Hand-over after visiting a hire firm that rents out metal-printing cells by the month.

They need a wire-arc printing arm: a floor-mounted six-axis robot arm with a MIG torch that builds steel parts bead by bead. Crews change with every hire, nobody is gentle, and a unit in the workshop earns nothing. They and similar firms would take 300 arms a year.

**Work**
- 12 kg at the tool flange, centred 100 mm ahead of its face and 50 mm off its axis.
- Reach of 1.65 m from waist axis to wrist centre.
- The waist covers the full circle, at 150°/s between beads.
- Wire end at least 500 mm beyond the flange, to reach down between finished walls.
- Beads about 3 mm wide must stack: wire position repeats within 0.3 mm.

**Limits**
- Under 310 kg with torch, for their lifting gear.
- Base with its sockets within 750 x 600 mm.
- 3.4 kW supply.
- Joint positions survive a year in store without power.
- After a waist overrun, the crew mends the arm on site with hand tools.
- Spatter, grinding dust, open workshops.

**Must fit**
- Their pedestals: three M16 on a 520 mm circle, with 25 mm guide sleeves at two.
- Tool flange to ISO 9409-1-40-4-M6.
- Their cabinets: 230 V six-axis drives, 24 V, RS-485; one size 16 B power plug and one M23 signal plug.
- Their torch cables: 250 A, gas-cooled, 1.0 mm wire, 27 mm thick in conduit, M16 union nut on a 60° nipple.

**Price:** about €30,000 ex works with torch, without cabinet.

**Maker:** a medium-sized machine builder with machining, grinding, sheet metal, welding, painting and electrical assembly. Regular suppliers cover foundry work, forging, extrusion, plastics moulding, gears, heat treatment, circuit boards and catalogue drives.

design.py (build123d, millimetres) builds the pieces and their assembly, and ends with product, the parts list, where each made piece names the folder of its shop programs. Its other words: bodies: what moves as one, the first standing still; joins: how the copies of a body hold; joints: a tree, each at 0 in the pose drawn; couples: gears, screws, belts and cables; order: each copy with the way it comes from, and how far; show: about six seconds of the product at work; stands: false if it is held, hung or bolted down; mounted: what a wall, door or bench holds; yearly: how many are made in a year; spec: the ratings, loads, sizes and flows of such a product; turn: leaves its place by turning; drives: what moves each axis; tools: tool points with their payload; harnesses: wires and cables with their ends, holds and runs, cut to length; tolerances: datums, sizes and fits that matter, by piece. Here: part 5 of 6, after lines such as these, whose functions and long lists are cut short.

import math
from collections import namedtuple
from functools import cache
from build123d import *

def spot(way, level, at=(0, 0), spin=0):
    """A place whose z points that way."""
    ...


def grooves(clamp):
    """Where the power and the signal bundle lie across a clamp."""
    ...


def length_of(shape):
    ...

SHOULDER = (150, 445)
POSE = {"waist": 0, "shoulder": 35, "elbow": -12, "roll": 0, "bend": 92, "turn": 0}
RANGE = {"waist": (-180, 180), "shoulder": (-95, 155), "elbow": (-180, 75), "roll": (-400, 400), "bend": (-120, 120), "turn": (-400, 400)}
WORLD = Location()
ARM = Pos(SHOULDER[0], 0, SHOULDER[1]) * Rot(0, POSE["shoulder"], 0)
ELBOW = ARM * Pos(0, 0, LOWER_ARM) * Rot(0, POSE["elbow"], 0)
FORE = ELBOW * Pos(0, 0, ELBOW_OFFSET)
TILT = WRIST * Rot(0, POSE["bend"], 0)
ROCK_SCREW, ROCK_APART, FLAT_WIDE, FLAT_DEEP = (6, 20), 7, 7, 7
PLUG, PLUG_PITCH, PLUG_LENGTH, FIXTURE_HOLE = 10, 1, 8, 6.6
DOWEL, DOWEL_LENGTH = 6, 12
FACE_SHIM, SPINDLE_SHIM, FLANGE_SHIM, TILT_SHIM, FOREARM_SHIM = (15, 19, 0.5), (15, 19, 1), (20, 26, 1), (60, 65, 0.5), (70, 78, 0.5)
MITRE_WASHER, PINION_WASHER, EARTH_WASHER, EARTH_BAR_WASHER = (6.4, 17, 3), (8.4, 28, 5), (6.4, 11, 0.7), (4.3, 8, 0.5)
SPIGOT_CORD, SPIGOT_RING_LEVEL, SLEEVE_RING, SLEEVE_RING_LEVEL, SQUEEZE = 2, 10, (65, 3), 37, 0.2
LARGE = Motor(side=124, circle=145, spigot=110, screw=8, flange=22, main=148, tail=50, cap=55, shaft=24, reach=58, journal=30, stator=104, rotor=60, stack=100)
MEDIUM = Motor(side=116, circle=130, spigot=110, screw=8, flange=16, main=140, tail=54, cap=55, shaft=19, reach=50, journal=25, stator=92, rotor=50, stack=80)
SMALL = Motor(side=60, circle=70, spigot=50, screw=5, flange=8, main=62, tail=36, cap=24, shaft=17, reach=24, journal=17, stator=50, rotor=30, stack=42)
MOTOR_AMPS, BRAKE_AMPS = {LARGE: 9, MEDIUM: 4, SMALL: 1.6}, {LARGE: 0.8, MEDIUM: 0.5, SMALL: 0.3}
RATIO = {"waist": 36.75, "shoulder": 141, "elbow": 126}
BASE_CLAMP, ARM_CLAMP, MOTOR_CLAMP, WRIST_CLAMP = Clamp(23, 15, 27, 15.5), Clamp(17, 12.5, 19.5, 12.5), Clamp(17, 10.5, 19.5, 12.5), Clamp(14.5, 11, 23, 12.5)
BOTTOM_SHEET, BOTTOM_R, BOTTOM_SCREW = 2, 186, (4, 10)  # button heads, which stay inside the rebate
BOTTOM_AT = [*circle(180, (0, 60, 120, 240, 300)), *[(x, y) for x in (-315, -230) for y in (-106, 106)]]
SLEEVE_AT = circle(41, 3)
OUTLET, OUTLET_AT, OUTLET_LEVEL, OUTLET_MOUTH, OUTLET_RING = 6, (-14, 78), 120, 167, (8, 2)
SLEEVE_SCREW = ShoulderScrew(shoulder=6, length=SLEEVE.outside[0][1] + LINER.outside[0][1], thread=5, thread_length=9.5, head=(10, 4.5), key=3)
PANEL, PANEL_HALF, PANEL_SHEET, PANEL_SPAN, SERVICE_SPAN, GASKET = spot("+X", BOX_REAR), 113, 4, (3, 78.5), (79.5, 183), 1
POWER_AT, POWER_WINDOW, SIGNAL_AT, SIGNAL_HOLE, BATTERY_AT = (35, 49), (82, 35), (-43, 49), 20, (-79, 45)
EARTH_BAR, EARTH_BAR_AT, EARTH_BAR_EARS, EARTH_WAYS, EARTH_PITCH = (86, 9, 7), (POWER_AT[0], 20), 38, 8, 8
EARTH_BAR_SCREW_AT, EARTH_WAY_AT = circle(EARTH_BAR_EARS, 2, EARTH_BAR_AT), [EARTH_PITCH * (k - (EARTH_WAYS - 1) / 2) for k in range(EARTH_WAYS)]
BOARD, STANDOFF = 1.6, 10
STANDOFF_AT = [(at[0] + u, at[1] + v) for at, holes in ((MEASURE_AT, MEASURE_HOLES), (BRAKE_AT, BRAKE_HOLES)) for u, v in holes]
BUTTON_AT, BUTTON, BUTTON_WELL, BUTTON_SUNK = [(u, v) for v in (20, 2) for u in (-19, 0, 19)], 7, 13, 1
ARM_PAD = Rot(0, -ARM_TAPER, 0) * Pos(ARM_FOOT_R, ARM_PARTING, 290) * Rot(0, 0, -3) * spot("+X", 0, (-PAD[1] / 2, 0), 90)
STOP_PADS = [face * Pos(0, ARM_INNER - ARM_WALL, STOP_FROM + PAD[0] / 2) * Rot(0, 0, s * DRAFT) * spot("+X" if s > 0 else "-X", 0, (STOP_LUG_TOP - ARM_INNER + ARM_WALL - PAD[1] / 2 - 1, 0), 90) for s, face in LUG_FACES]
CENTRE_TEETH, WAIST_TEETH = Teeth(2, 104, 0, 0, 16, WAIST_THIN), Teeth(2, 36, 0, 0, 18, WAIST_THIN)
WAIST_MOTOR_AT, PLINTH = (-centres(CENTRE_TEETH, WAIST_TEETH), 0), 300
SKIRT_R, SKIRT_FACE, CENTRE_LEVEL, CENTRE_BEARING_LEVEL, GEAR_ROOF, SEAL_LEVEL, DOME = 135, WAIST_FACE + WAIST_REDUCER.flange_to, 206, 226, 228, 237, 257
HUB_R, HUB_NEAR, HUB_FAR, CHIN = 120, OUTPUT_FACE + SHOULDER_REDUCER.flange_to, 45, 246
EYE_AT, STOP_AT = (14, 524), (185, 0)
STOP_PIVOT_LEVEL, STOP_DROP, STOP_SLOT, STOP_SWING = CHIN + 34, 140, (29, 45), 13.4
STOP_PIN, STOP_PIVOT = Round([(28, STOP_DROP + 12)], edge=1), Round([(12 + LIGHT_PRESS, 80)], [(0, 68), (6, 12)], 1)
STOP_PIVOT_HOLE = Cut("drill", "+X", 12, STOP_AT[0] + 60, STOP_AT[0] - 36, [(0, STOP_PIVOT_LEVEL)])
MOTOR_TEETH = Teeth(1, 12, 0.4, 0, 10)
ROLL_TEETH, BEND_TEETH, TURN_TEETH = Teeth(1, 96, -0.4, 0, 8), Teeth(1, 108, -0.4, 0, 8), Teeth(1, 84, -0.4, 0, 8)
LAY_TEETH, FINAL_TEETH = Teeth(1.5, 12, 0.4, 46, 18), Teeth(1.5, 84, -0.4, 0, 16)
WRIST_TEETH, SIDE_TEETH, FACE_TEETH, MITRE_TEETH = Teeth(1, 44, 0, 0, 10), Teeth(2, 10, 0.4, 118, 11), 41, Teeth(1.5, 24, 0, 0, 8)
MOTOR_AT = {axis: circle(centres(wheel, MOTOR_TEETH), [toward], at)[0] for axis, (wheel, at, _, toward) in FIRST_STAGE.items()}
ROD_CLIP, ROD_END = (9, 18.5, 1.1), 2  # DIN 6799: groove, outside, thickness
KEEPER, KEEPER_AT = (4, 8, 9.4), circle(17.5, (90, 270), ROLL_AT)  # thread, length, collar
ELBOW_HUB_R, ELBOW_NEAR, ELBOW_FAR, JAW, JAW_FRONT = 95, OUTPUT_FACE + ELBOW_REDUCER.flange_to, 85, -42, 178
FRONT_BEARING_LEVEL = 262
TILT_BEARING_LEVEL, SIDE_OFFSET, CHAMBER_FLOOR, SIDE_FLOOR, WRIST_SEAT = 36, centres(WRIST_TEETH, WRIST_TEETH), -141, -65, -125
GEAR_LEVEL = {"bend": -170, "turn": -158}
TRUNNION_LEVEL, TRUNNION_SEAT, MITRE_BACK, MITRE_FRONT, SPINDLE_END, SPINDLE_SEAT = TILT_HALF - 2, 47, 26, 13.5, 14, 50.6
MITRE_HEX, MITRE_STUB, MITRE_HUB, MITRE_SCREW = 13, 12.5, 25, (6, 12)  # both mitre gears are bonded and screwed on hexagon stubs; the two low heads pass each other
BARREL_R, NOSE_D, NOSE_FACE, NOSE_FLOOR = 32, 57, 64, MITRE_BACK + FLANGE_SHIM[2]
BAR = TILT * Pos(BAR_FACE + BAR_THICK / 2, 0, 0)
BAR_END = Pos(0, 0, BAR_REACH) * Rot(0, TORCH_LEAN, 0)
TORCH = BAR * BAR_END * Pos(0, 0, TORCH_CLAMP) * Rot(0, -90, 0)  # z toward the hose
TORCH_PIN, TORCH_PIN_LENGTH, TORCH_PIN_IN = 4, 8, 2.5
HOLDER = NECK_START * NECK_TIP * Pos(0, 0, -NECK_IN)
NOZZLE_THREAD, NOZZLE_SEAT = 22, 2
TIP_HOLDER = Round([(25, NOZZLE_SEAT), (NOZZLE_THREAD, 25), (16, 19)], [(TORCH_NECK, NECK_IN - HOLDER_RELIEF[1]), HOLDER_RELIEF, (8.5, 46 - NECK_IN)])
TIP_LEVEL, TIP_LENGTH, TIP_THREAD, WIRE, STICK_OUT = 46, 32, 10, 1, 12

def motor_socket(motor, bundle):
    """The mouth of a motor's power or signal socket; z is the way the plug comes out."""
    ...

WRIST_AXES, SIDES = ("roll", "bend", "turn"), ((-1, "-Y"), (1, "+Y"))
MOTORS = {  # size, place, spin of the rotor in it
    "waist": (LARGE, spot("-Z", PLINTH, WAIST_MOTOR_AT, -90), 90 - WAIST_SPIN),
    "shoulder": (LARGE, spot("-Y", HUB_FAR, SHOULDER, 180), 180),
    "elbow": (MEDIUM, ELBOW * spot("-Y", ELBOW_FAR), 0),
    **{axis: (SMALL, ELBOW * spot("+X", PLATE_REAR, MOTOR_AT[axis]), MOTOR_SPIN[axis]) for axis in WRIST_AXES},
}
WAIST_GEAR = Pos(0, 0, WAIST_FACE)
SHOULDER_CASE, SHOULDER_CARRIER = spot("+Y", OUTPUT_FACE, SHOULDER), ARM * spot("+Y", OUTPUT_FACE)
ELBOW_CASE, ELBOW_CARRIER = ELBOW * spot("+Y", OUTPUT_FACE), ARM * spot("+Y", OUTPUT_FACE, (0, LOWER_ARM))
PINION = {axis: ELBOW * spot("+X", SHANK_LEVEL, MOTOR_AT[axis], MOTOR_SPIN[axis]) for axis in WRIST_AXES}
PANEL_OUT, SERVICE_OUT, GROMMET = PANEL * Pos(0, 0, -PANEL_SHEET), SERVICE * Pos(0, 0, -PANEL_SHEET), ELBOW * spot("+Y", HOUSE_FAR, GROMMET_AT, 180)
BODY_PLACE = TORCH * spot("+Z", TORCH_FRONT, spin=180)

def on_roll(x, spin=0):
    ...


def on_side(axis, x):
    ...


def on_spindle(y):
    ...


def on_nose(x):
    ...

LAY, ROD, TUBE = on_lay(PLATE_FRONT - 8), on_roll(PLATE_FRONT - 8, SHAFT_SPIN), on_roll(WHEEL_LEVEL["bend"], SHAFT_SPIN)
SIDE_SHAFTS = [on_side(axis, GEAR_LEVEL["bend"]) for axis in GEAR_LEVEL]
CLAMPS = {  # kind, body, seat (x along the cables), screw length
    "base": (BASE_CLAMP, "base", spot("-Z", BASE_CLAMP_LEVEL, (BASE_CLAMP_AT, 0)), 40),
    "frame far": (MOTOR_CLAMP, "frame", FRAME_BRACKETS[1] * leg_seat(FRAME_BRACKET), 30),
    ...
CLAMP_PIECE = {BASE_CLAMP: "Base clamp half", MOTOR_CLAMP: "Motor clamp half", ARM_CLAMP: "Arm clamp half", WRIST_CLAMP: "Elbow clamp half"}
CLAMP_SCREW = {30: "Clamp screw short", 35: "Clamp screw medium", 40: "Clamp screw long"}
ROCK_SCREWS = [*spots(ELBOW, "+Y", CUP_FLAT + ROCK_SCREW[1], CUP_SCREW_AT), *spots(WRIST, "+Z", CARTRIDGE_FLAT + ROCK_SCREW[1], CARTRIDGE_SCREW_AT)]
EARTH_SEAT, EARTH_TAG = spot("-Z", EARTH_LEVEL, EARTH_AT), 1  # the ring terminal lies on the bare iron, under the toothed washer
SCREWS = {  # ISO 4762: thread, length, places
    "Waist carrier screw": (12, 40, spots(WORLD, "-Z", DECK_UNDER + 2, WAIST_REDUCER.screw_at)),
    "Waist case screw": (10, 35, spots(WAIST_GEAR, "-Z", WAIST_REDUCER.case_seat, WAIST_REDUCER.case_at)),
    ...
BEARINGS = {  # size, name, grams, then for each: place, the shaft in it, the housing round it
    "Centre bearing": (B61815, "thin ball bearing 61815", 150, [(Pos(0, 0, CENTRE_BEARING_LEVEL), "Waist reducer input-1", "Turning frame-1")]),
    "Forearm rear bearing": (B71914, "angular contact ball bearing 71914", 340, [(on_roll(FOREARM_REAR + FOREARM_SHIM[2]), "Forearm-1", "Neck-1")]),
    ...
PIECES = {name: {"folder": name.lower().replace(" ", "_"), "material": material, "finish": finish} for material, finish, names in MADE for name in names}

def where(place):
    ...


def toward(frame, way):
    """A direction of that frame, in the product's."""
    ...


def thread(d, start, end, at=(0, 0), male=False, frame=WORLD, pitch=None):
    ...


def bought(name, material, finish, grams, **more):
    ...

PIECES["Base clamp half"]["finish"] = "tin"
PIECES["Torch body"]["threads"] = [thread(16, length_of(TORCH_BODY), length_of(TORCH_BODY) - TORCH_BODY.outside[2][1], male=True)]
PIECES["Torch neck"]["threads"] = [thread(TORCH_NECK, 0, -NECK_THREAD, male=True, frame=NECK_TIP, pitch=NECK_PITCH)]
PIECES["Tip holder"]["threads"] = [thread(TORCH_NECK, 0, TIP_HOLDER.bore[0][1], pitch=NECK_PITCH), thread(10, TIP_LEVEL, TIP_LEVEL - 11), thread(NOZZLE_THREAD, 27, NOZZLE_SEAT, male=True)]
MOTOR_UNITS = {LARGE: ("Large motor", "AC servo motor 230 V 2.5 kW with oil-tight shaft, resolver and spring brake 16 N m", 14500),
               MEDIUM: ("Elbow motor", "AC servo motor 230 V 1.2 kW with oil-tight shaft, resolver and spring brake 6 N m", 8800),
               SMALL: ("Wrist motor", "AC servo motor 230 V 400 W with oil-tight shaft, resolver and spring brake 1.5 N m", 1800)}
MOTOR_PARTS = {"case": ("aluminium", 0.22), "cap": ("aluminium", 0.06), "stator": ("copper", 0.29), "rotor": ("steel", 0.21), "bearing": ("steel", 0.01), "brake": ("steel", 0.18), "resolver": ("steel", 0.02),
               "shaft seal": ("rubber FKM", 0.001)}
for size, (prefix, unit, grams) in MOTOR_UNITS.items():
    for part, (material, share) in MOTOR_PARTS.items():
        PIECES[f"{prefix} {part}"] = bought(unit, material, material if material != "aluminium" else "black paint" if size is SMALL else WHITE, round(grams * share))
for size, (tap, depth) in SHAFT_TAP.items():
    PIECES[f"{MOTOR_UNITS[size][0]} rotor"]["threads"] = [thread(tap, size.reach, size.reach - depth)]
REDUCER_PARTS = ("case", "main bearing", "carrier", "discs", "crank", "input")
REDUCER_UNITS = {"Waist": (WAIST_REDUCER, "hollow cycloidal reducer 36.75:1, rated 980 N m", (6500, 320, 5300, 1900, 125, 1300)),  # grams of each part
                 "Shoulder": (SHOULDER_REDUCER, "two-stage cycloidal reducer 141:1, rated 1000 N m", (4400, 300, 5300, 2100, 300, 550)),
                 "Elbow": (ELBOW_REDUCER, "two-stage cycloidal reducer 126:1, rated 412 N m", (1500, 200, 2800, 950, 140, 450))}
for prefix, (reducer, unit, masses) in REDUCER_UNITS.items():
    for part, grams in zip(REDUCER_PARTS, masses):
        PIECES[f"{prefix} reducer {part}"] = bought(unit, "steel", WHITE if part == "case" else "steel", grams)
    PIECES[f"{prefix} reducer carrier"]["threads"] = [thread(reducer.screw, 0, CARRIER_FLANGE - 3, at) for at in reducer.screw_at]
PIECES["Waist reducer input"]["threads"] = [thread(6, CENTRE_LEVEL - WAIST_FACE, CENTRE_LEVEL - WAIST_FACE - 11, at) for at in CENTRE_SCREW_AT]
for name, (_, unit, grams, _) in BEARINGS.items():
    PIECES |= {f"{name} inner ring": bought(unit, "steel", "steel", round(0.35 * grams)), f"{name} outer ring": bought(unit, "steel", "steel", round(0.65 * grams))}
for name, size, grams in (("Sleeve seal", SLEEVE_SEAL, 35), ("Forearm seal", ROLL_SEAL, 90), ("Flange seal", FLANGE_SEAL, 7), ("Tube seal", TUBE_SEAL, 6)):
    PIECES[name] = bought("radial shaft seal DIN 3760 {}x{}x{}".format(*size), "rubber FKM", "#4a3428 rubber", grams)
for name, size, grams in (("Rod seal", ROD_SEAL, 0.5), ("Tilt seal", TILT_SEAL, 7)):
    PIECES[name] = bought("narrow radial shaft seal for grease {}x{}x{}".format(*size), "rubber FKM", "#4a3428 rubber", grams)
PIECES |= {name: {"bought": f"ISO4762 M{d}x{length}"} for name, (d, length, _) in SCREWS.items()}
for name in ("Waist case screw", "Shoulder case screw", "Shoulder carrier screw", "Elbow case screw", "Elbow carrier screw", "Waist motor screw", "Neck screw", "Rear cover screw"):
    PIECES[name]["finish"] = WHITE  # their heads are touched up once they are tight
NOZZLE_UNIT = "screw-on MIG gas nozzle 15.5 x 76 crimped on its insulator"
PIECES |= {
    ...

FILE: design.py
    "Standoff": bought("hexagon standoff M3x10, male and female", "brass", "brass", 2, threads=[thread(3, 0, -PANEL_SHEET, male=True), thread(3, STANDOFF, STANDOFF - 8)]),
    "Brake button": bought("sealed push button for boards, 12 x 12, 24 V 2 A", "PA6", "black plastic", 3),
    "Damper": bought("polyurethane stop buffer 44 x 30 on a spigoted steel bush", "TPU", "#55575a rubber", 90),
    **{name: bought("polyurethane buffer pad 50 x 30 x 16, 92 Shore A, on a steel plate", "TPU", finish, 55) for name, finish in (("Stop pad", "#a9aaa6 rubber"), ("Arm pad", "black rubber"))},
    "Cable grommet": bought("slit two-hole cable grommet for a 40 mm hole", "rubber NBR", "black rubber", 18),
    "Rod bush": bought("oil-filled sintered bronze bush 12x16x10", "bronze", "bronze", 6),
    "Housing dowel": {"bought": f"ISO2338 {DOWEL}x{DOWEL_LENGTH}"},
    "Diamond pin": bought(f"hardened diamond locating pin {DOWEL} x {DOWEL_LENGTH}", "steel", "steel", 2.3),
    "Bracket dowel": {"bought": f"ISO2338 {DOWEL}x24"},
    "Torch pin": {"bought": f"ISO2338 {TORCH_PIN}x{TORCH_PIN_LENGTH}"},
    "Body nut": {"bought": "ISO4035 M16"},
    "Handle screw": {"bought": "ISO4026 M5x8"},
    "Mesh setting screw": {"bought": "ISO4026 M{}x{}".format(*ROCK_SCREW)},
    "Thread-locked mitre screw": {"bought": "ISO7380 M{}x{}".format(*MITRE_SCREW)},
    "Thread-locked keeper screw": bought("button head screw with collar M{}x{}, 10.9".format(*KEEPER), "steel", "blackened steel", 1.5, threads=[thread(KEEPER[0], 0, -KEEPER[1], male=True)]),
    "Bottom screw": {"bought": "ISO7380 M{}x{}".format(*BOTTOM_SCREW)},
    "Sleeve screw": bought("hexagon socket shoulder screw {} x {} with M{} thread, 12.9, to ISO 7379".format(*SLEEVE_SCREW), "steel", "blackened steel", 6,
                           threads=[thread(SLEEVE_SCREW.thread, -SLEEVE_SCREW.length, -SLEEVE_SCREW.length - SLEEVE_SCREW.thread_length, male=True)]),
    "Rod clip": {"bought": f"DIN6799 {ROD_CLIP[0]}"},
    "Elbow bracket screw": {"bought": "ISO10642 M5x16"},
    "Stop pivot": bought("through-hardened pull dowel with M6 thread and vent flat, ISO 8735 A 12 x 80", "bearing steel 100Cr6", "steel", 68, threads=[thread(6, length_of(STOP_PIVOT), STOP_PIVOT.bore[0][1])]),
    "Tool dowel": {"bought": f"ISO2338 {DOWEL}x20"},
    "Pinion key": bought("parallel key DIN 6885 A 3x3x10", "steel", "steel", 0.7),
    "Gear key": bought("parallel key DIN 6885 A 4x4x8", "steel", "steel", 1),
    "Torch key": bought("parallel key DIN 6885 A 4x4x20", "steel", "steel", 2.4),
    "Pinion washer": bought("hardened shaft-end washer {} x {} x {}, 45 HRC".format(*PINION_WASHER), "steel", "steel", 22),
    "Mitre washer": bought("tempered heavy washer DIN 6340 {} x {} x {}".format(*MITRE_WASHER), "steel", "steel", 4.6),
    **{name: bought("peelable shim ring {}x{}x{}".format(*size), "steel", "steel", grams)  # each sets the mesh of the gear that it lies under
       for name, size, grams in (("Face wheel shim", FACE_SHIM, 0.4), ("Mitre shim", SPINDLE_SHIM, 0.8), ("Flange shim", FLANGE_SHIM, 1.7))},
    "Tilt shim": bought("peelable shim ring 60x65x0.5", "steel", "steel", 2),  # the first sets the bend mesh, the second then preloads both tilt bearings
    "Forearm shim": bought("peelable shim ring 70x78x0.5", "steel", "steel", 4),  # sets the preload of the forearm's bearings
    **{f"{prefix} O-ring": {"bought": f"ORING {reducer.spigot - 2 * SPIGOT_CORD}x{SPIGOT_CORD}"} for prefix, (reducer, _, _) in REDUCER_UNITS.items()},
    "Sleeve O-ring": {"bought": "ORING {}x{}".format(*SLEEVE_RING)},
    "Outlet O-ring": {"bought": "ORING {}x{}".format(*OUTLET_RING)},
    "Mitre gear": bought("hardened and lapped mitre bevel gear, module 1.5, 24 teeth, hexagon bore 13", "steel", "steel", 45),
    "Oil plug": bought("magnetic taper oil plug DIN 906 M10x1 with hexagon socket", "steel", "steel", 4, threads=[thread(PLUG, 0, -PLUG_LENGTH, male=True, pitch=PLUG_PITCH)]),
    "Contact tip": bought("contact tip M10, CuCrZr, for 1.0 mm wire", "copper", "copper", 30, threads=[thread(10, 0, -TIP_THREAD, male=True)]),
    "Gas nozzle": bought(NOZZLE_UNIT, "copper", "copper", 130),
    "Nozzle insulator": bought(NOZZLE_UNIT, "bakelite", "black plastic", 6, threads=[thread(NOZZLE_THREAD, 0, TIP_HOLDER.outside[1][1] + 3)]),
    "Wire liner": bought("steel spiral wire liner 1.5 x 4.5", "spring steel", "steel", 30),
    "Neck sleeve": bought("silicone-coated glass-fibre insulating sleeve 16 x 1, 250 C", "silicone", "#c8a058 rubber", 10, flexible=True),
    "Cable fitting": bought("torch cable's crimped end: 60 degree nipple with union nut M16", "brass", "brass", 115, threads=[thread(16, 0, 20)]),
    "Welding wire": bought("welding wire G3Si1 1.0 mm", "steel", "copper", 3, flexible=True),
    "Rear hose strap": bought("heat-stabilised cable tie 8 x 450", "PA6", "black plastic", 5, flexible=True),
    "Front hose strap": bought("heat-stabilised cable tie 8 x 400", "PA6", "black plastic", 5, flexible=True),
}

COUNT = {name: len(places) for name, (_, _, places) in SCREWS.items()} | {f"{prefix} reducer crank": 3 for prefix in REDUCER_UNITS}
COUNT |= {"Standoff": len(STANDOFF_AT), "Brake button": len(BUTTON_AT), "Housing dowel": 3, "Diamond pin": 3, "Frame bracket": 2, "Wrist cover": 2, "Extension end": 2,
          "Stop pad": 2, "Thumb screw": 2, "Pinion cartridge": 2, "Tilt shim": 2, "Tube seal": 2, "Tilt seal": 2, "Earth bar washer": 2, "Mesh setting screw": len(ROCK_SCREWS),
          "Thread-locked keeper screw": len(KEEPER_AT), "Sleeve screw": len(SLEEVE_AT), "Bottom screw": len(BOTTOM_AT)}


def copies(*names):
    """Each name is one copy, or a piece that stands for all of its copies."""
    return [copy for name in names for copy in ([f"{name}-{k + 1}" for k in range(COUNT.get(name, 1))] if name in PIECES else [name])]


def motor_copies(axis, *parts):
    size = MOTORS[axis][0]
    k = [name for name, (motor, _, _) in MOTORS.items() if motor is size].index(axis) + 1
    return [f"{MOTOR_UNITS[size][0]} {part}-{n}" for part in parts or MOTOR_PARTS for n in ((2 * k - 1, 2 * k) if part == "bearing" else (k,))]


def motor_bodies(*axes):
    return [copy for axis in axes for copy in motor_copies(axis) if "rotor" not in copy]


def reducer_copies(prefix, *parts):
    return copies(*[f"{prefix} reducer {part}" for part in parts or REDUCER_PARTS])


def bearing(name, k=1):
    return f"{name} inner ring-{k}", f"{name} outer ring-{k}"


def clamp_copies(name):
    """Lower half, upper half, the two screws, and the lower half's own screw."""
    kind, _, _, length = CLAMPS[name]
    k, n = ([other for other, row in CLAMPS.items() if row[column] == value].index(name) for column, value in ((0, kind), (3, length)))
    return [f"{CLAMP_PIECE[kind]}-{2 * k + i}" for i in (1, 2)] + [f"{CLAMP_SCREW[length]}-{2 * n + i}" for i in (1, 2)] + [f"Clamp fixing screw-{list(CLAMPS).index(name) + 1}"]


# ---------------------------------------------------------------- bodies and joins

OUTPUT, CASE = ("carrier", "discs", "crank"), ("case", "main bearing")
CUP_SCREWS, CARTRIDGE_SCREWS = copies("Mesh setting screw")[:2], copies("Mesh setting screw")[2:]
BODIES = {
    "base": copies("Base", *reducer_copies("Waist", *OUTPUT)),
    "frame": copies("Turning frame", "Sleeve seal", "Stop pivot", "Waist O-ring", "Shoulder O-ring", "Waist case screw", "Waist motor screw", "Shoulder motor screw", "Shoulder case screw", "Frame bracket", "Thread-locked bracket screw",
                    "Oil plug-1", "Oil plug-2", "Oil plug-7", *reducer_copies("Waist", *CASE), *reducer_copies("Shoulder", *CASE), *motor_bodies("waist", "shoulder")),
    "lower arm": copies("Lower arm", "Arm pad", "Stop pad", "Pad screw", "Shoulder carrier screw", "Elbow carrier screw", *reducer_copies("Shoulder", *OUTPUT), *reducer_copies("Elbow", *OUTPUT)),
    "elbow": copies("Elbow housing", "Elbow O-ring", "Rear cover", "Cover gasket", "Rear cover screw", "Cable grommet", "Motor plate", "Plate screw", "Thread-locked keeper screw", "Neck", "Neck screw", "Forearm seal",
                    "Housing dowel-1", "Housing dowel-2", "Diamond pin-1", "Diamond pin-2",
                    "Elbow case screw", "Elbow motor screw", "Wrist motor screw", "Elbow bracket", "Elbow bracket screw", "Eccentric cup", *CUP_SCREWS, "Damper", "Damper screw", "Oil plug-3", "Oil plug-4", "Oil plug-9", "Oil plug-10",
                    *reducer_copies("Elbow", *CASE), *motor_bodies("elbow", *WRIST_AXES)),
    "forearm": copies("Forearm", "Seal ring", "Forearm shim", "Final gear", "Final gear screw", "Bearing disc", "Housing dowel-3", "Diamond pin-3", "Wrist fork", "Wrist screw", "Wrist cover",
                      "Pinion cartridge", *CARTRIDGE_SCREWS, "Tube seal", "Tilt seal", "Oil plug-5", "Rear hose strap", "Front hose strap"),
    "tilt": copies("Tilt housing", "Bend face wheel", "Face wheel screw", "Trunnion", "Tilt shim", "Trunnion screw", "Nose spacer", "Nose cap", "Nose cap screw", "Flange seal", "Oil plug-6"),
    "tool": copies("Tool flange", "Flange spacer", "Flange shim", "Mitre gear-2", "Mitre washer-2", "Thread-locked mitre screw-2", "Adapter disc", "Tool dowel", "Tool screw", "Extension end", "Extension tube", "Extension screw",
                   "Mount disc", "Bracket dowel", "Torch bracket", "Torch clamp", "Torch clamp screw", "Torch pin", "Torch insulator", "Torch body", "Torch key", "Body nut", "Cable fitting",
                   "Torch handle", "Handle screw", "Torch collar", "Torch neck", "Neck sleeve", "Insulating ring", "Tip holder", "Nozzle insulator", "Gas nozzle", "Contact tip", "Wire liner", "Welding wire"),
    "stop pin": copies("Stop pin"),
    "centre wheel": copies("Centre wheel", "Centre wheel screw", "Waist reducer input"),
    "waist rotor": copies("Waist pinion", "Pinion washer", "Thread-locked pinion screw", *motor_copies("waist", "rotor")),
    "shoulder rotor": copies("Shoulder reducer input", "Thread-locked shoulder input screw", *motor_copies("shoulder", "rotor")),
    "elbow rotor": copies("Elbow reducer input", "Thread-locked elbow input screw", *motor_copies("elbow", "rotor")),
    **{f"{axis} rotor": copies(f"{axis.title()} pinion", f"Pinion key-{k}", *motor_copies(axis, "rotor")) for k, axis in enumerate(WRIST_AXES, 1)},
    "intermediate shaft": copies("Intermediate shaft", "Roll wheel", "Gear key-1"),
    "drive tube": copies("Drive tube", "Rod bush", "Rod seal", "Bend wheel", "Tube gear", "Gear key-2", "Gear key-3"),
    "drive rod": copies("Drive rod", "Turn wheel", "Wrist gear-3", "Rod clip", "Gear key-4", "Gear key-5"),
    "bend shaft": copies("Pinion shaft-1", "Wrist gear-1", "Gear key-6", "Long spacer-1", "Bend spacer"),
    "turn shaft": copies("Pinion shaft-2", "Wrist gear-2", "Gear key-7", "Long spacer-2", "Turn spacer"),
    "spindle": copies("Turn face wheel", "Face wheel shim", "Spindle spacer", "Mitre shim", "Mitre gear-1", "Mitre washer-1", "Thread-locked mitre screw-1"),
}
# The gear rooms hold semi-fluid grease. Motor faces, motor plate, neck, wrist flange, wrist covers, nose cap, panel and plugs
# go on with liquid sealant, and every screw in a gear room with thread lock; neither is drawn or listed
# The hubs on the three larger motors slide on by hand over the key, and a screw in the shaft's end draws each one home.
# The reducers come with their input gears loose for this
JOINS = [[a, b, "press"] for a, b in (
    ("Sleeve seal-1", "Turning frame-1"), ("Stop pivot-1", "Turning frame-1"), ("Forearm seal-1", "Neck-1"), ("Flange seal-1", "Nose cap-1"),
    ("Roll wheel-1", "Intermediate shaft-1"), ("Bend wheel-1", "Drive tube-1"), ("Tube gear-1", "Drive tube-1"), ("Turn wheel-1", "Drive rod-1"), ("Bearing disc-1", "Forearm-1"),
    ("Tube seal-1", "Final gear-1"), ("Tube seal-2", "Bearing disc-1"), ("Rod seal-1", "Drive tube-1"), ("Tilt seal-1", "Wrist fork-1"), ("Tilt seal-2", "Wrist fork-1"),
    ("Wrist gear-1", "Pinion shaft-1"), ("Wrist gear-2", "Pinion shaft-2"), ("Wrist cover-1", "Wrist fork-1"), ("Wrist cover-2", "Wrist fork-1"),
    *zip(copies("Housing dowel", "Diamond pin"), 2 * copies("Elbow housing", "Elbow housing", "Forearm")), ("Tool dowel-1", "Tool flange-1"), ("Bracket dowel-1", "Torch bracket-1"),
    ("Rod bush-1", "Drive tube-1"), ("Seal ring-1", "Forearm-1"), ("Torch pin-1", "Torch clamp-1"), ("Torch collar-1", "Torch handle-1"), ("Insulating ring-1", "Tip holder-1"))]
JOINS += [[end, "Extension tube-1", "braze"] for end in copies("Extension end")] + [[button, "Brake release board-1", "solder"] for button in copies("Brake button")]
JOINS += [[f"{axis.title()} pinion-1", *motor_copies(axis, "rotor"), "glue"] for axis in WRIST_AXES]  # retaining compound; the key carries the torque
JOINS += [[a, b, "glue"] for a, b in (("Mitre gear-1", "Turn face wheel-1"), ("Mitre gear-2", "Tool flange-1"), ("Wrist gear-3", "Drive rod-1"), ("Tunnel seal-1", "Base-1"))]
JOINS += [["Cable grommet-1", "Elbow housing-1", "snap"], ["Rod clip-1", "Drive rod-1", "snap"], ["Torch clamp-1", "Torch insulator-1", "clamp"], ["Gas nozzle-1", "Nozzle insulator-1", "crimp"]]
JOINS += [["Torch neck-1", "Torch body-1", "solder"]]  # hard silver solder, by flame
JOINS += [[f"{end} hose strap-1", "Forearm-1", "tie"] for end in ("Rear", "Front")]
for name, (_, body, _, _) in CLAMPS.items():
    BODIES[body] += clamp_copies(name)
for name, (_, _, _, seats) in BEARINGS.items():
    for k, (_, *carriers) in enumerate(seats, 1):
        for ring, carrier, join in zip(bearing(name, k), carriers, ("press", "glue") if name.startswith(("Tube", "Pinion")) else ("glue", "press")):
            next(body for body in BODIES.values() if carrier in body).append(ring)
            if carrier != "Final gear-1":  # the tube's rear bearing floats
                JOINS.append([ring, carrier, join])

# ---------------------------------------------------------------- joints, gearing and drives


def hinge(name, on, place, moves=None):
    joint = {"name": name, "type": "hinge", "on": on, "moves": moves or name, "at": where(place), "axis": toward(place, "+Z")}
    return joint | ({"range": [end - POSE[name] for end in RANGE[name]]} if name in RANGE else {})


def geared(follows, drive, ratio, follower, driver, **more):
    return {"follows": follows, "drive": drive, "ratio": ratio, "between": copies(follower, driver), **more}

JOINTS = [
    hinge("waist", "base", WAIST_GEAR * Pos(0, 0, 16), "frame"),
    hinge("shoulder", "frame", SHOULDER_CASE * Pos(0, 0, 16), "lower arm"),
    hinge("elbow", "lower arm", ELBOW_CASE * Pos(0, 0, 16)),
    hinge("roll", "elbow", on_roll(FRONT_BEARING_LEVEL), "forearm"),
    hinge("bend", "forearm", on_spindle(0), "tilt"),
    hinge("turn", "tilt", on_nose(NOSE_FACE - 20), "tool"),
    hinge("stop pin", "frame", spot("+X", STOP_AT[0], *STOP_PIVOT_HOLE.at)) | {"range": [-STOP_SWING, STOP_SWING], "holds_by": "load"},  # the lug rocks it over the waist's last degrees
    hinge("centre wheel", "frame", Pos(0, 0, CENTRE_LEVEL)),
    hinge("waist rotor", "frame", Pos(*WAIST_MOTOR_AT, PLINTH)),
    hinge("shoulder rotor", "frame", spot("+Y", HUB_FAR, SHOULDER)),
    hinge("elbow rotor", "elbow", ELBOW * spot("+Y", ELBOW_FAR)),
    *[hinge(f"{axis} rotor", "elbow", MOTORS[axis][1]) for axis in WRIST_AXES],
    hinge("intermediate shaft", "elbow", LAY),
    hinge("drive tube", "forearm", TUBE),
    hinge("drive rod", "elbow", ROD),
    *[hinge(f"{axis} shaft", "forearm", on_side(axis, SIDE_FLOOR)) for axis in GEAR_LEVEL],
    hinge("spindle", "tilt", on_spindle(TRUNNION_SEAT)),
]
# The wrist is a differential: the bend motor also turns with the roll, and the turn motor with roll and bend. Each couple names its own axis only
COUPLES = [
    geared("centre wheel", "waist", -RATIO["waist"], "Waist reducer input", "Waist reducer carrier", unit=True),
    geared("waist rotor", "centre wheel", -CENTRE_TEETH.count / WAIST_TEETH.count, "Waist pinion", "Centre wheel"),
    geared("shoulder rotor", "shoulder", RATIO["shoulder"], "Shoulder reducer input", "Shoulder reducer carrier", unit=True),
    geared("elbow rotor", "elbow", -RATIO["elbow"], "Elbow reducer input", "Elbow reducer carrier", unit=True),
    geared("intermediate shaft", "roll", -FINAL_TEETH.count / LAY_TEETH.count, "Intermediate shaft", "Final gear"),
    geared("roll rotor", "intermediate shaft", -ROLL_TEETH.count / MOTOR_TEETH.count, "Roll pinion", "Roll wheel"),
    geared("bend shaft", "bend", -FACE_TEETH / SIDE_TEETH.count, "Pinion shaft-1", "Bend face wheel"),
    geared("drive tube", "bend shaft", -1, "Tube gear", "Wrist gear-1"),
    geared("bend rotor", "drive tube", -BEND_TEETH.count / MOTOR_TEETH.count, "Bend pinion", "Bend wheel"),
    geared("spindle", "turn", -1, "Mitre gear-1", "Mitre gear-2"),
    geared("turn shaft", "spindle", FACE_TEETH / SIDE_TEETH.count, "Pinion shaft-2", "Turn face wheel"),
    geared("drive rod", "turn shaft", -1, "Wrist gear-3", "Wrist gear-2"),
    geared("turn rotor", "drive rod", -TURN_TEETH.count / MOTOR_TEETH.count, "Turn pinion", "Turn wheel"),
]
# Rated torque holds up to the motors' 3000 rpm: the large one gives 8 N m, which is 960 N m at the shoulder. Top speed is for seconds, with less torque
RATINGS = {"waist": (720, 2000, 175), "shoulder": (950, 2500, 175), "elbow": (400, 800, 175), "roll": (55, 140, 360), "bend": (40, 90, 360), "turn": (10, 22, 500)}  # the mitre pair limits the turn
DRIVES = [{"joint": axis, "by": motor_copies(axis, "stator", "rotor"), "rated": rated, "peak": peak, "speed": speed, "brake": True} for axis, (rated, peak, speed) in RATINGS.items()]
DRIVES[4]["with"], DRIVES[5]["with"] = "roll", "bend"  # the turn motor follows the roll as well

# ---------------------------------------------------------------- order of assembly


def put(frame, way, travel, *names):
    return {"put": copies(*names), "from": toward(frame, way), "travel": travel}


def stack(frame, way, travel, *items):
    """One after another from the same side; a tuple goes in as one."""
    return [put(frame, way, travel, *((item,) if isinstance(item, str) else item)) for item in items]


def steer(frame, moves, *names):
    """Several straight moves, from its place outward."""
    return {"put": copies(*names), "path": [[travel * v for v in toward(frame, way)] for way, travel in moves.items()]}


def group(name, first, *steps):
    return {"group": name, "steps": [{"put": copies(*((first,) if isinstance(first, str) else first))}, *steps]}


def clamp_step(name, half):
    """The halves inside the lower arm pass its slot lengthways."""
    seat = CLAMPS[name][2]
    swung = {"travel": 130, "turn": {"at": where(seat), "axis": toward(seat, "+Z"), "angle": 90}} if name == "arm slot" else {}
    return put(seat, "+Z", 20, clamp_copies(name)[half]) | swung


def fix_clamp(name):
    return clamp_step(name, 0), put(CLAMPS[name][2], "+Z", 130 if name == "arm slot" else 25, clamp_copies(name)[4])


def shut_clamp(name):
    return clamp_step(name, 1), put(CLAMPS[name][2], "+Z", 130 if name == "arm slot" else 42, *clamp_copies(name)[2:4])


def side_shaft(k, axis):
    return group(f"{axis} shaft", f"Pinion shaft-{k}",
                 *stack(FORE, "-X", 120, bearing("Pinion head bearing", k), f"Long spacer-{k}", f"Pinion cartridge-{k}", bearing("Pinion bearing", k), f"{axis.title()} spacer"),
                 put(SIDE_SHAFTS[k - 1], "+X", 10, f"Gear key-{5 + k}"), put(FORE, "-X", 30, f"Wrist gear-{k}"))


ORDER = [
    {"put": ["Base-1"]},
    group("waist gear", reducer_copies("Waist"), *stack(WORLD, "+Z", 70, "Waist O-ring", "Centre wheel", "Centre wheel screw")),
    group("frame", "Turning frame", *stack(WORLD, "-Z", 120, "Sleeve seal", bearing("Centre bearing"), "@waist gear", "Waist case screw", "Stop pin"),
          put(WORLD, "+X", 100, "Stop pivot"), put(WORLD, "-Y", 30, "Oil plug-1"), put(WORLD, "+Y", 30, "Oil plug-2", "Oil plug-7")),
    put(WORLD, "+Y", 30, "Oil plug-8"),
    *stack(WORLD, "+Z", 80, "Outlet O-ring", "@frame"),
    group("sleeve", "Cable sleeve", put(WORLD, "+Z", 120, "Sleeve O-ring"), put(WORLD, "-Z", 160, "Sleeve liner")),
    *stack(WORLD, "-Z", 160, "Waist carrier screw", "@sleeve", "Sleeve screw"),
    *[steer(WORLD, {"+Z": 15, way: 220}, f"Frame bracket-{k}") for k, way in ((1, "-Y"), (2, "+Y"))],
    put(WORLD, "+Z", 340, "Thread-locked bracket screw"),
    group("waist motor", motor_copies("waist"), *stack(WORLD, "-Z", 70, "Waist pinion", "Pinion washer", "Thread-locked pinion screw")),
    *stack(WORLD, "+Z", 300, "@waist motor", "Waist motor screw"),
    *[group(f"{prefix.lower()} gear", reducer_copies(prefix, *CASE, *OUTPUT), put(WORLD, "+Y", 200, f"{prefix} O-ring")) for prefix in ("Shoulder", "Elbow")],
    *[group(f"{axis} motor", motor_copies(axis), *stack(WORLD, "-Y", 110, f"{axis.title()} reducer input", f"Thread-locked {axis} input screw")) for axis in ("shoulder", "elbow")],
    *stack(WORLD, "-Y", 150, "@shoulder gear", "Shoulder case screw"),
    *stack(WORLD, "+Y", 300, "@shoulder motor", "Shoulder motor screw"),
    group("lower arm", "Lower arm", *[step for k, pad in enumerate(STOP_PADS, 1) for step in stack(ARM * pad, "+Z", 30, f"Stop pad-{k}", f"Pad screw-{k}")],
          *stack(ARM * ARM_PAD, "+Z", 30, "Arm pad", "Pad screw-3")),
    *stack(WORLD, "-Y", 150, "@lower arm", "Shoulder carrier screw"),
    *[group(f"{axis} pinion", f"{axis.title()} pinion", put(PINION[axis], "+X", 10, f"Pinion key-{k}")) for k, axis in enumerate(WRIST_AXES, 1)],
    *[group(f"{axis} motor", motor_copies(axis), put(FORE, "+X", 30, f"@{axis} pinion")) for axis in WRIST_AXES],
    group("cup", "Eccentric cup", put(FORE, "-X", 20, *bearing("Intermediate bearing", 2))),
    group("motor plate", "Motor plate", *stack(FORE, "+X", 20, bearing("Rod bearing"), bearing("Intermediate bearing"), "Thread-locked keeper screw"),
          *stack(FORE, "-X", 150, *[f"@{axis} motor" for axis in WRIST_AXES], "Wrist motor screw")),
    group("rod", "Drive rod", put(ROD, "+X", 10, "Gear key-4"), put(FORE, "-X", 30, "Turn wheel")),
    group("tube", "Drive tube", put(FORE, "-X", 60, *bearing("Tube bearing")), *stack(FORE, "+X", 40, bearing("Tube bearing", 2), "Rod bush", "Rod seal")),
    group("final gear", "Final gear", put(FORE, "-X", 20, "Tube seal-1")),
    group("bearing disc", "Bearing disc", put(FORE, "+X", 20, "Tube seal-2")),
    group("intermediate shaft", "Intermediate shaft", put(LAY, "+X", 10, "Gear key-1"), put(FORE, "-X", 50, "Roll wheel")),
    group("forearm tube", "Forearm", put(FORE, "-X", 170, "Seal ring")),
    group("forearm", "Neck", *stack(FORE, "+X", 170, bearing("Forearm front bearing"), "Forearm seal", "@forearm tube"),
          *stack(FORE, "-X", 60, bearing("Forearm rear bearing"), "@cup", "Forearm shim", "@final gear", "Final gear screw", "@intermediate shaft"),
          *stack(FORE, "+X", 540, "@tube", "@bearing disc"), steer(TUBE, {"+X": 5, "-Z": 40}, "Gear key-2"), put(TUBE, "+X", 20, "Gear key-3"), put(FORE, "-X", 50, "Bend wheel"), put(FORE, "+X", 20, "Tube gear")),
    group("upper arm", "Elbow housing", *stack(FORE, "-Y", 190, "@elbow gear", "Elbow case screw", "Damper", "Damper screw"),
          *stack(FORE, "+X", 240, ("Housing dowel-1", "Housing dowel-2", "Diamond pin-1", "Diamond pin-2"), "@motor plate", "Plate screw", "@rod"), put(FORE, "+X", 580, "@forearm"), put(FORE, "+X", 40, "Neck screw"),
          put(ROD, "+X", 10, "Gear key-5"), put(FORE, "+X", 20, "Wrist gear-3"), put(FORE, "-Y", 20, "Rod clip"), put(FORE, "+Y", 30, *CUP_SCREWS),
          put(FORE, "+Y", 20, "Oil plug-3"), put(FORE, "-Z", 30, "Oil plug-4", "Oil plug-9"), put(FORE, "-X", 30, "Oil plug-10")),
    put(FORE, "+Y", 60, "@upper arm"),
    put(FORE, "-Y", 150, "Elbow carrier screw"),
    *stack(FORE, "+Y", 250, "@elbow motor", "Elbow motor screw"),
    side_shaft(1, "bend"),
    side_shaft(2, "turn"),
    group("tilt", "Tilt housing", *stack(TILT, "+X", 70, bearing("Flange bearing"), ("Nose spacer", "Flange spacer"), bearing("Flange bearing", 2), "Nose cap", "Flange seal", "Nose cap screw", "Tool flange"),
          *[steer(TILT, {"-X": back, "+Y": 60}, name) for back, name in ((14, "Flange shim"), (13, "Mitre gear-2"), (6, "Mitre washer-2"), (13, "Thread-locked mitre screw-2"))], put(TILT, "-X", 60, "Oil plug-6")),
    group("trunnion", "Trunnion", put(TILT, "-Y", 20, *bearing("Spindle bearing")), *stack(TILT, "+Y", 50, "Spindle spacer", bearing("Spindle bearing", 2), "Face wheel shim", "Turn face wheel"),
          *stack(TILT, "-Y", 20, "Mitre shim", "Mitre gear-1", "Mitre washer-1", "Thread-locked mitre screw-1")),
    group("wrist", "Wrist fork", *[step for k, (_, way) in enumerate(SIDES, 1) for step in stack(FORE, way, 40, f"Tilt seal-{k}", bearing("Tilt bearing", k))],
          *stack(FORE, "-X", 150, "@bend shaft", "@turn shaft"), put(FORE, "+Z", 70, *CARTRIDGE_SCREWS), put(FORE, "-Z", 40, "Oil plug-5")),
    *stack(FORE, "+X", 260, ("Housing dowel-3", "Diamond pin-3"), "@wrist", "Wrist screw", "@tilt"),  # both spur meshes are set here, by the play at the pinions' heads
    *stack(FORE, "-Y", 50, "Tilt shim-1", "Bend face wheel", "Face wheel screw", "Wrist cover-1"),
    *stack(FORE, "+Y", 60, "Tilt shim-2", "@trunnion", "Trunnion screw", "Wrist cover-2"),
    *[step for name in CLAMPS if name not in ("elbow front", "elbow under") for step in fix_clamp(name)],
    group("brake board", "Brake release board", put(WORLD, "-X", 20, "Brake button")),
    group("panel", "Connector panel", *stack(WORLD, "-X", 60, ("Power socket", "Signal socket"), "Cell holder", ("Power socket screw", "Signal socket screw", "Battery screw"), "Backup battery", "Cell cap"),
          *stack(WORLD, "+X", 30, "Earth bar", "Earth bar washer", "Earth bar screw")),
    group("service cover", "Service cover", *stack(WORLD, "+X", 30, "Service gasket", "Standoff", "Measurement board", "@brake board", "Board screw"), *stack(WORLD, "-X", 20, "Button lid", "Thumb screw")),
    *stack(WORLD, "-X", 60, "@panel", "Panel screw"),
    *stack(WORLD, "-Z", 90, "Earth washer", "Earth screw"),
    group("elbow bracket", "Elbow bracket", *fix_clamp("elbow front"), *shut_clamp("elbow front")),  # shut on the harnesses while the bracket is still loose
    *stack(FORE, "-Z", 90, "@elbow bracket", "Elbow bracket screw"),
    *fix_clamp("elbow under"),
    *[step for name in CLAMPS if name != "elbow front" for step in shut_clamp(name)],
    *stack(WORLD, "-X", 45, "@service cover", "Service cover screw"),
    put(WORLD, "-Z", 110, "Tunnel seal"),
    put(FORE, "+Y", 20, "Cable grommet"),
    *stack(FORE, "-X", 50, "Cover gasket", "Rear cover", "Rear cover screw"),
    *stack(WORLD, "-Z", 20, "Bottom plate", "Bottom screw"),
    group("extension", "Extension tube", put(TILT, "-X", 20, "Extension end-1"), put(TILT, "+X", 20, "Extension end-2")),
    *stack(TILT, "+X", 30, "Tool dowel", "Adapter disc", "@extension"),
    *[steer(TILT, {"+X": 30, way: 40}, f"Tool screw-{k}", f"Tool screw-{k + 1}") for k, way in ((1, "+Z"), (3, "-Z"))],
    group("torch bracket", "Torch bracket", *stack(TILT, "-X", 30, "Bracket dowel", "Mount disc")),
    put(TILT, "+X", 20, "@torch bracket"),
    *[steer(TILT, {"-X": 40, way: 40}, f"Extension screw-{k}", f"Extension screw-{k + 1}") for k, way in ((1, "+Z"), (3, "-Z"))],
    group("insulator", "Torch insulator", put(TORCH, "+Z", 70, "Torch clamp"), put(TORCH, "+X", 20, "Torch pin")),
    group("handle", "Torch handle", put(TORCH, "+Z", 20, "Torch collar")),
    group("tip holder", "Tip holder", put(HOLDER, "-Z", 10, "Insulating ring")),
    group("torch", "Torch neck", put(TORCH, "+Z", 30, "Torch body"), {"put": ["Neck sleeve-1"], "in_place": "threaded"}, put(BODY_PLACE, "+X", 10, "Torch key"),
          *stack(TORCH, "+Z", 150, "@insulator", "Body nut", "Cable fitting", "@handle"), put(TORCH, "-X", 20, "Handle screw"),
          *stack(HOLDER, "+Z", 90, "@tip holder", "Contact tip", ("Nozzle insulator", "Gas nozzle")),
          {"put": ["Wire liner-1"], "in_place": "threaded"}, {"put": ["Welding wire-1"], "in_place": "threaded"}),
    *stack(BAR * BAR_END, "+Z", 60, "@torch", "Torch clamp screw"),
    {"put": copies("Rear hose strap", "Front hose strap"), "in_place": "tied"},
]

# ---------------------------------------------------------------- wiring
# The controller stands in its own cabinet and reaches the arm through the two sockets on the base.
# Motors: three phases up to 230 V from the cabinet's six-axis drive, by the power socket and the red harness.
#   Waist and shoulder 9 A at 0.9 N m/A (peak 24) on 1.5 mm2, elbow 4 A (peak 12) on 1 mm2, each wrist axis 1.6 A (peak 5) on 0.5 mm2.
#   Each motor cable is screened. Its jacket ends behind the base clamp, and the braid is folded back over it into that clamp, which is tinned and stands on bare iron.
#   At the motor the braid is clamped in the metal plug's shell; at a wrist motor its drain wire takes contact 7, which is bonded to the motor's case.
# Earth: the socket's leading PE contact goes to the earth bar, and that to the earth screw in the base and to each motor.
# Brakes: 24 V, 3 A in all, by the power socket to the brake release board (fuse 4 A), and on in the red harness.
#   A suppressor across each coil lets it swing to -39 V, so that the brake closes in about 25 ms; the cabinet opens RELEASE by a contact with no diode across it.
# Resolvers: the black harness to the measurement board. It takes 24 V, 0.2 A and RS-485 from the signal socket,
#   excites them with 4 V, and reads each pair differentially; the screens end on the case. Without 24 V it counts turns on the 3.6 V cell, at about 0.1 mA.
#   The zero of each axis is levelled at the works and kept on the board; a lost turn count is set again at the sync marks.
# Stop: the cabinet's two-channel chain opens two contactors in series and drops RELEASE, so that all six brakes close; it also ends arc and wire feed.
# Torch: 250 A, wire and gas come from the welding set by the torch cable; insulator, sleeve, ring and nozzle cover all that is live but the tip.

FEEDS = {LARGE: (1.5, "M23 6", "M23 6"), MEDIUM: (1, "M17 6", "M17 6"), SMALL: (0.5, "Micro-Fit 2x4", "JST PH 6")}  # mm2, power plug, resolver plug
# Contacts of a 5 + PE power insert, whose earth is the third and leads; the wrist motors keep the same order
PHASES, PE_PIN, BRAKE_PINS, DRAIN_PIN = (("U", 1, "brown"), ("V", 2, "black"), ("W", 6, "grey")), 3, (4, 5), 7


def lead(frame, *points):
    return [where(frame * Pos(*point)) for point in points]


def mouth(copy, by, place, **more):
    return {"on": copy, "by": by, "at": where(place), "out": toward(place, "+Z"), "row": toward(place, "+X"), **more}


def earth_ways(first, last):
    return mouth("Earth bar-1", "ferrule", PANEL * Pos(*EARTH_BAR_AT) * Pos((EARTH_WAY_AT[first] + EARTH_WAY_AT[last]) / 2, 0, EARTH_BAR[2]), pitch=EARTH_PITCH)


def motor_ends(bundle):
    return {axis: mouth(*motor_copies(axis, "cap"), FEEDS[motor][1 + (bundle == "signal")], place * motor_socket(motor, bundle), keyed="coded insert and axis tag") for axis, (motor, place, _) in MOTORS.items()}


def clamp_holds(bundle):
    holds = {name: {"by": clamp_copies(name)[1], "at": where(seat * Pos(0, grooves(clamp)[bundle], clamp.height)), "along": toward(seat, "+X"), "after": clamp_copies(name)[1]}
             for name, (clamp, _, seat, _) in CLAMPS.items()}
    return holds | {"grommet": {"by": "Cable grommet-1", "at": where(GROMMET * Pos(grooves(WRIST_CLAMP)[bundle], 0, -3)), "along": toward(GROMMET, "+Z"), "after": "Cable grommet-1"}}


def run(start, end, free, points=(), cover=None):
    return {"via": [start, free, *points, end]} | ({"cover": cover} if cover else {})


def waist_loop(bundle, w):
    """The way up through the waist to the frame's clamp on the side w. A power bundle shares the twist with a loop under the deck; the signal bundles rise
    between the two loops with no length to spare. On the near side the two change places in the sleeve, to lie as their clamp takes them."""
    if bundle == "signal":
        return {1: [(-115, -10, 25), (-55, 8, 30), (-14, 12, 95), (-14, 12, 215), (-20, 45, 278)],
                -1: [(-115, -24, 30), (-55, -18, 36), (-14, -14, 95), (-4, -20, 160), (8, -16, 220), (6, -45, 278)]}[w]
    loop = [(-95, w * 44, 45), (-30, w * 122, 30), (62, w * 108, 24), (76, w * 40, 36), (14, w * 12, 95)]
    return loop + {1: [(11, 11, 215), (0, 45, 280)], -1: [(2, -3, 160), (-10, -6, 220), (-16, -45, 280)]}[w]


def arm_runs(bundle, cover):
    """From the base clamp up through the waist and along the arm to all six motors; the two bundles lie side by side."""
    s, k = grooves(ARM_CLAMP)[bundle], bundle == "signal"
    ways = [  # free lengths of the power and the signal bundle
        *[("base", name, free, lead(WORLD, *waist_loop(bundle, side))) for name, side, free in (("frame far", 1, (810, 505)), ("frame near", -1, (800, 520)))],
        ("frame far", "waist", (310, 315), lead(WORLD, (-60 - s, 185, 325), (-125 - s, 135, 370))),
        ("frame far", "shoulder", (355, 370), lead(WORLD, (-25, 175, 340 + s), (-15, 130, 410 + s), (25, 105, 440 + s))),
        ("frame near", "arm low", (475, 465), lead(ARM, (s - 40, -205, -150), (s - 30, -250, -40), (s - 10, -245, 70))),
        ("arm low", "arm slot", (220, 220), lead(ARM, (s, -212, 250), (s, -160, 285))),
        ("arm slot", "arm high", (400, 390), lead(ARM, (s, -180, 385), (s - 25, -240, 395), (s - 80, -250, 430), (s - 75, -235, 490))),
        ("arm high", "elbow front", (475, 450), lead(ELBOW, (67, -225, 7 - s), (139, -170, 71 - s), (200, -95 - s, 60 - s))),
        ("elbow front", "elbow under", (240, 225), lead(ELBOW, (185, -70, -85), (130 + s, -55, -80))),
        ("elbow under", "elbow", (262, 254), lead(ELBOW, (98, 130, -35 - s))),
        ("elbow under", "elbow far", (260, 260), lead(ELBOW, (112 + s, 140, -40))),
        ("elbow far", "grommet", (290, 325), lead(ELBOW, (75, 200, 150 + s), (-25, 225, 135 + s))),
    ]
    inside = [run("grommet", axis, free[k], lead(ELBOW, (-90, MOTOR_AT[axis][0] + 25, 100))) for axis, free in zip(WRIST_AXES, ((92, 95), (245, 255), (160, 165)))]
    return [run(start, end, free[k], points, cover) for start, end, free, points in ways] + inside


JACKET_LEAD, EARTH_WIRE = 25, "2.5 mm2 flex green-yellow"
JACKET_END = where(CLAMPS["base"][2] * Pos(-JACKET_LEAD, grooves(BASE_CLAMP)["power"], BASE_CLAMP.height))
SERVICE_LEAD = 270  # lets the service cover stand 100 mm off, with its boards plugged in
AXES = list(enumerate(MOTORS.items(), 1))
HARNESSES = [
    {"name": "Power harness", "after": "Panel screw-1",
     "ends": motor_ends("power") | {
         "socket": mouth("Power socket-1", "heavy-duty 40", PANEL * Pos(*POWER_AT, 9), drawn="Power socket-1", amps=16, mm2=2.5, fitted_in_place=True),
         "supply": {"board": "Brake release board-1", "ref": "J1"}, "brakes": {"board": "Brake release board-1", "ref": "J2"},
         "bar": earth_ways(0, 5), "jackets": {"by": "strip", "at": JACKET_END, "along": [1, 0, 0]}},
     "holds": clamp_holds("power"),
     "runs": [run("socket", "jackets", 130), run("jackets", "base", JACKET_LEAD), run("bar", "jackets", 135), run("brakes", "jackets", SERVICE_LEAD - 20, lead(PANEL, (60, 135, 60), (55, 120, 98), (30, 70, 85)), "sleeve"),
              run("socket", "supply", 230, lead(PANEL, (60, 60, 70), (85, 110, 90), (85, 125, 55))),
              *arm_runs("power", "red sleeve")],
     "cables": [{"kind": f"4x{FEEDS[motor][0]} red screened robot cable 600 V", "from": "jackets", "to": axis,
                 "cores": [*[[f"{phase}{k}", f"{phase}{k}", str(pin), colour, MOTOR_AMPS[motor]] for phase, pin, colour in PHASES], ["PE", f"PE{k}", str(PE_PIN), "green-yellow"],
                           *[["SCREEN", f"S{k}", str(DRAIN_PIN), "bare"]] * (motor is SMALL)]} for k, (axis, (motor, _, _)) in AXES],
     "wires": [["RELEASE", "socket.25", "supply.1", "AWG20 orange", 3], ["+24V", "socket.26", "supply.2", "AWG20 red", 3], ["GND", "socket.27", "supply.3", "AWG20 blue", 3],
               *[[f"{phase}{k}", f"socket.{4 * k - 4 + n}", f"jackets.{phase}{k}", f"{FEEDS[motor][0]} mm2 flex 600 V {colour}", MOTOR_AMPS[motor]]
                 for k, (_, (motor, _, _)) in AXES for n, (phase, _, colour) in enumerate(PHASES, 1)],
               *[["PE", f"bar.{k}", f"jackets.PE{k}", f"{FEEDS[motor][0]} mm2 flex 600 V green-yellow"] for k, (_, (motor, _, _)) in AXES],
               *[[net, f"brakes.{pin}", f"{axis}.{n}", f"AWG22 flex {colour}", BRAKE_AMPS[motor]] for k, (axis, (motor, _, _)) in AXES
                 for net, pin, n, colour in zip((f"BRAKE{k}", "GND"), (7 - k, 13 - k), BRAKE_PINS, ("red", "blue"))]]},
    # The screw terminal of the socket's leading PE contact stands at the end of its insert
    {"name": "Socket earth lead", "after": "Earth bar screw-1",
     "ends": {"PE": mouth("Power socket-1", "ferrule", PANEL * Pos(POWER_AT[0] + POWER_WINDOW[0] / 2 - 5, POWER_AT[1], 12)), "bar": earth_ways(6, 6)},
     "runs": [run("PE", "bar", 85)], "wires": [["PE", "PE.1", "bar.1", EARTH_WIRE]]},
    {"name": "Base earth lead", "after": "Earth screw-1",
     "ends": {"bar": earth_ways(7, 7), "base": mouth("Earth screw-1", "ring M6", EARTH_SEAT * Rot(0, -90, 0))},
     "runs": [run("bar", "base", 170, lead(PANEL, (70, 22, 35), (85, 75, 45), (82, 45, 70)))], "wires": [["PE", "bar.1", "base.1", EARTH_WIRE]]},
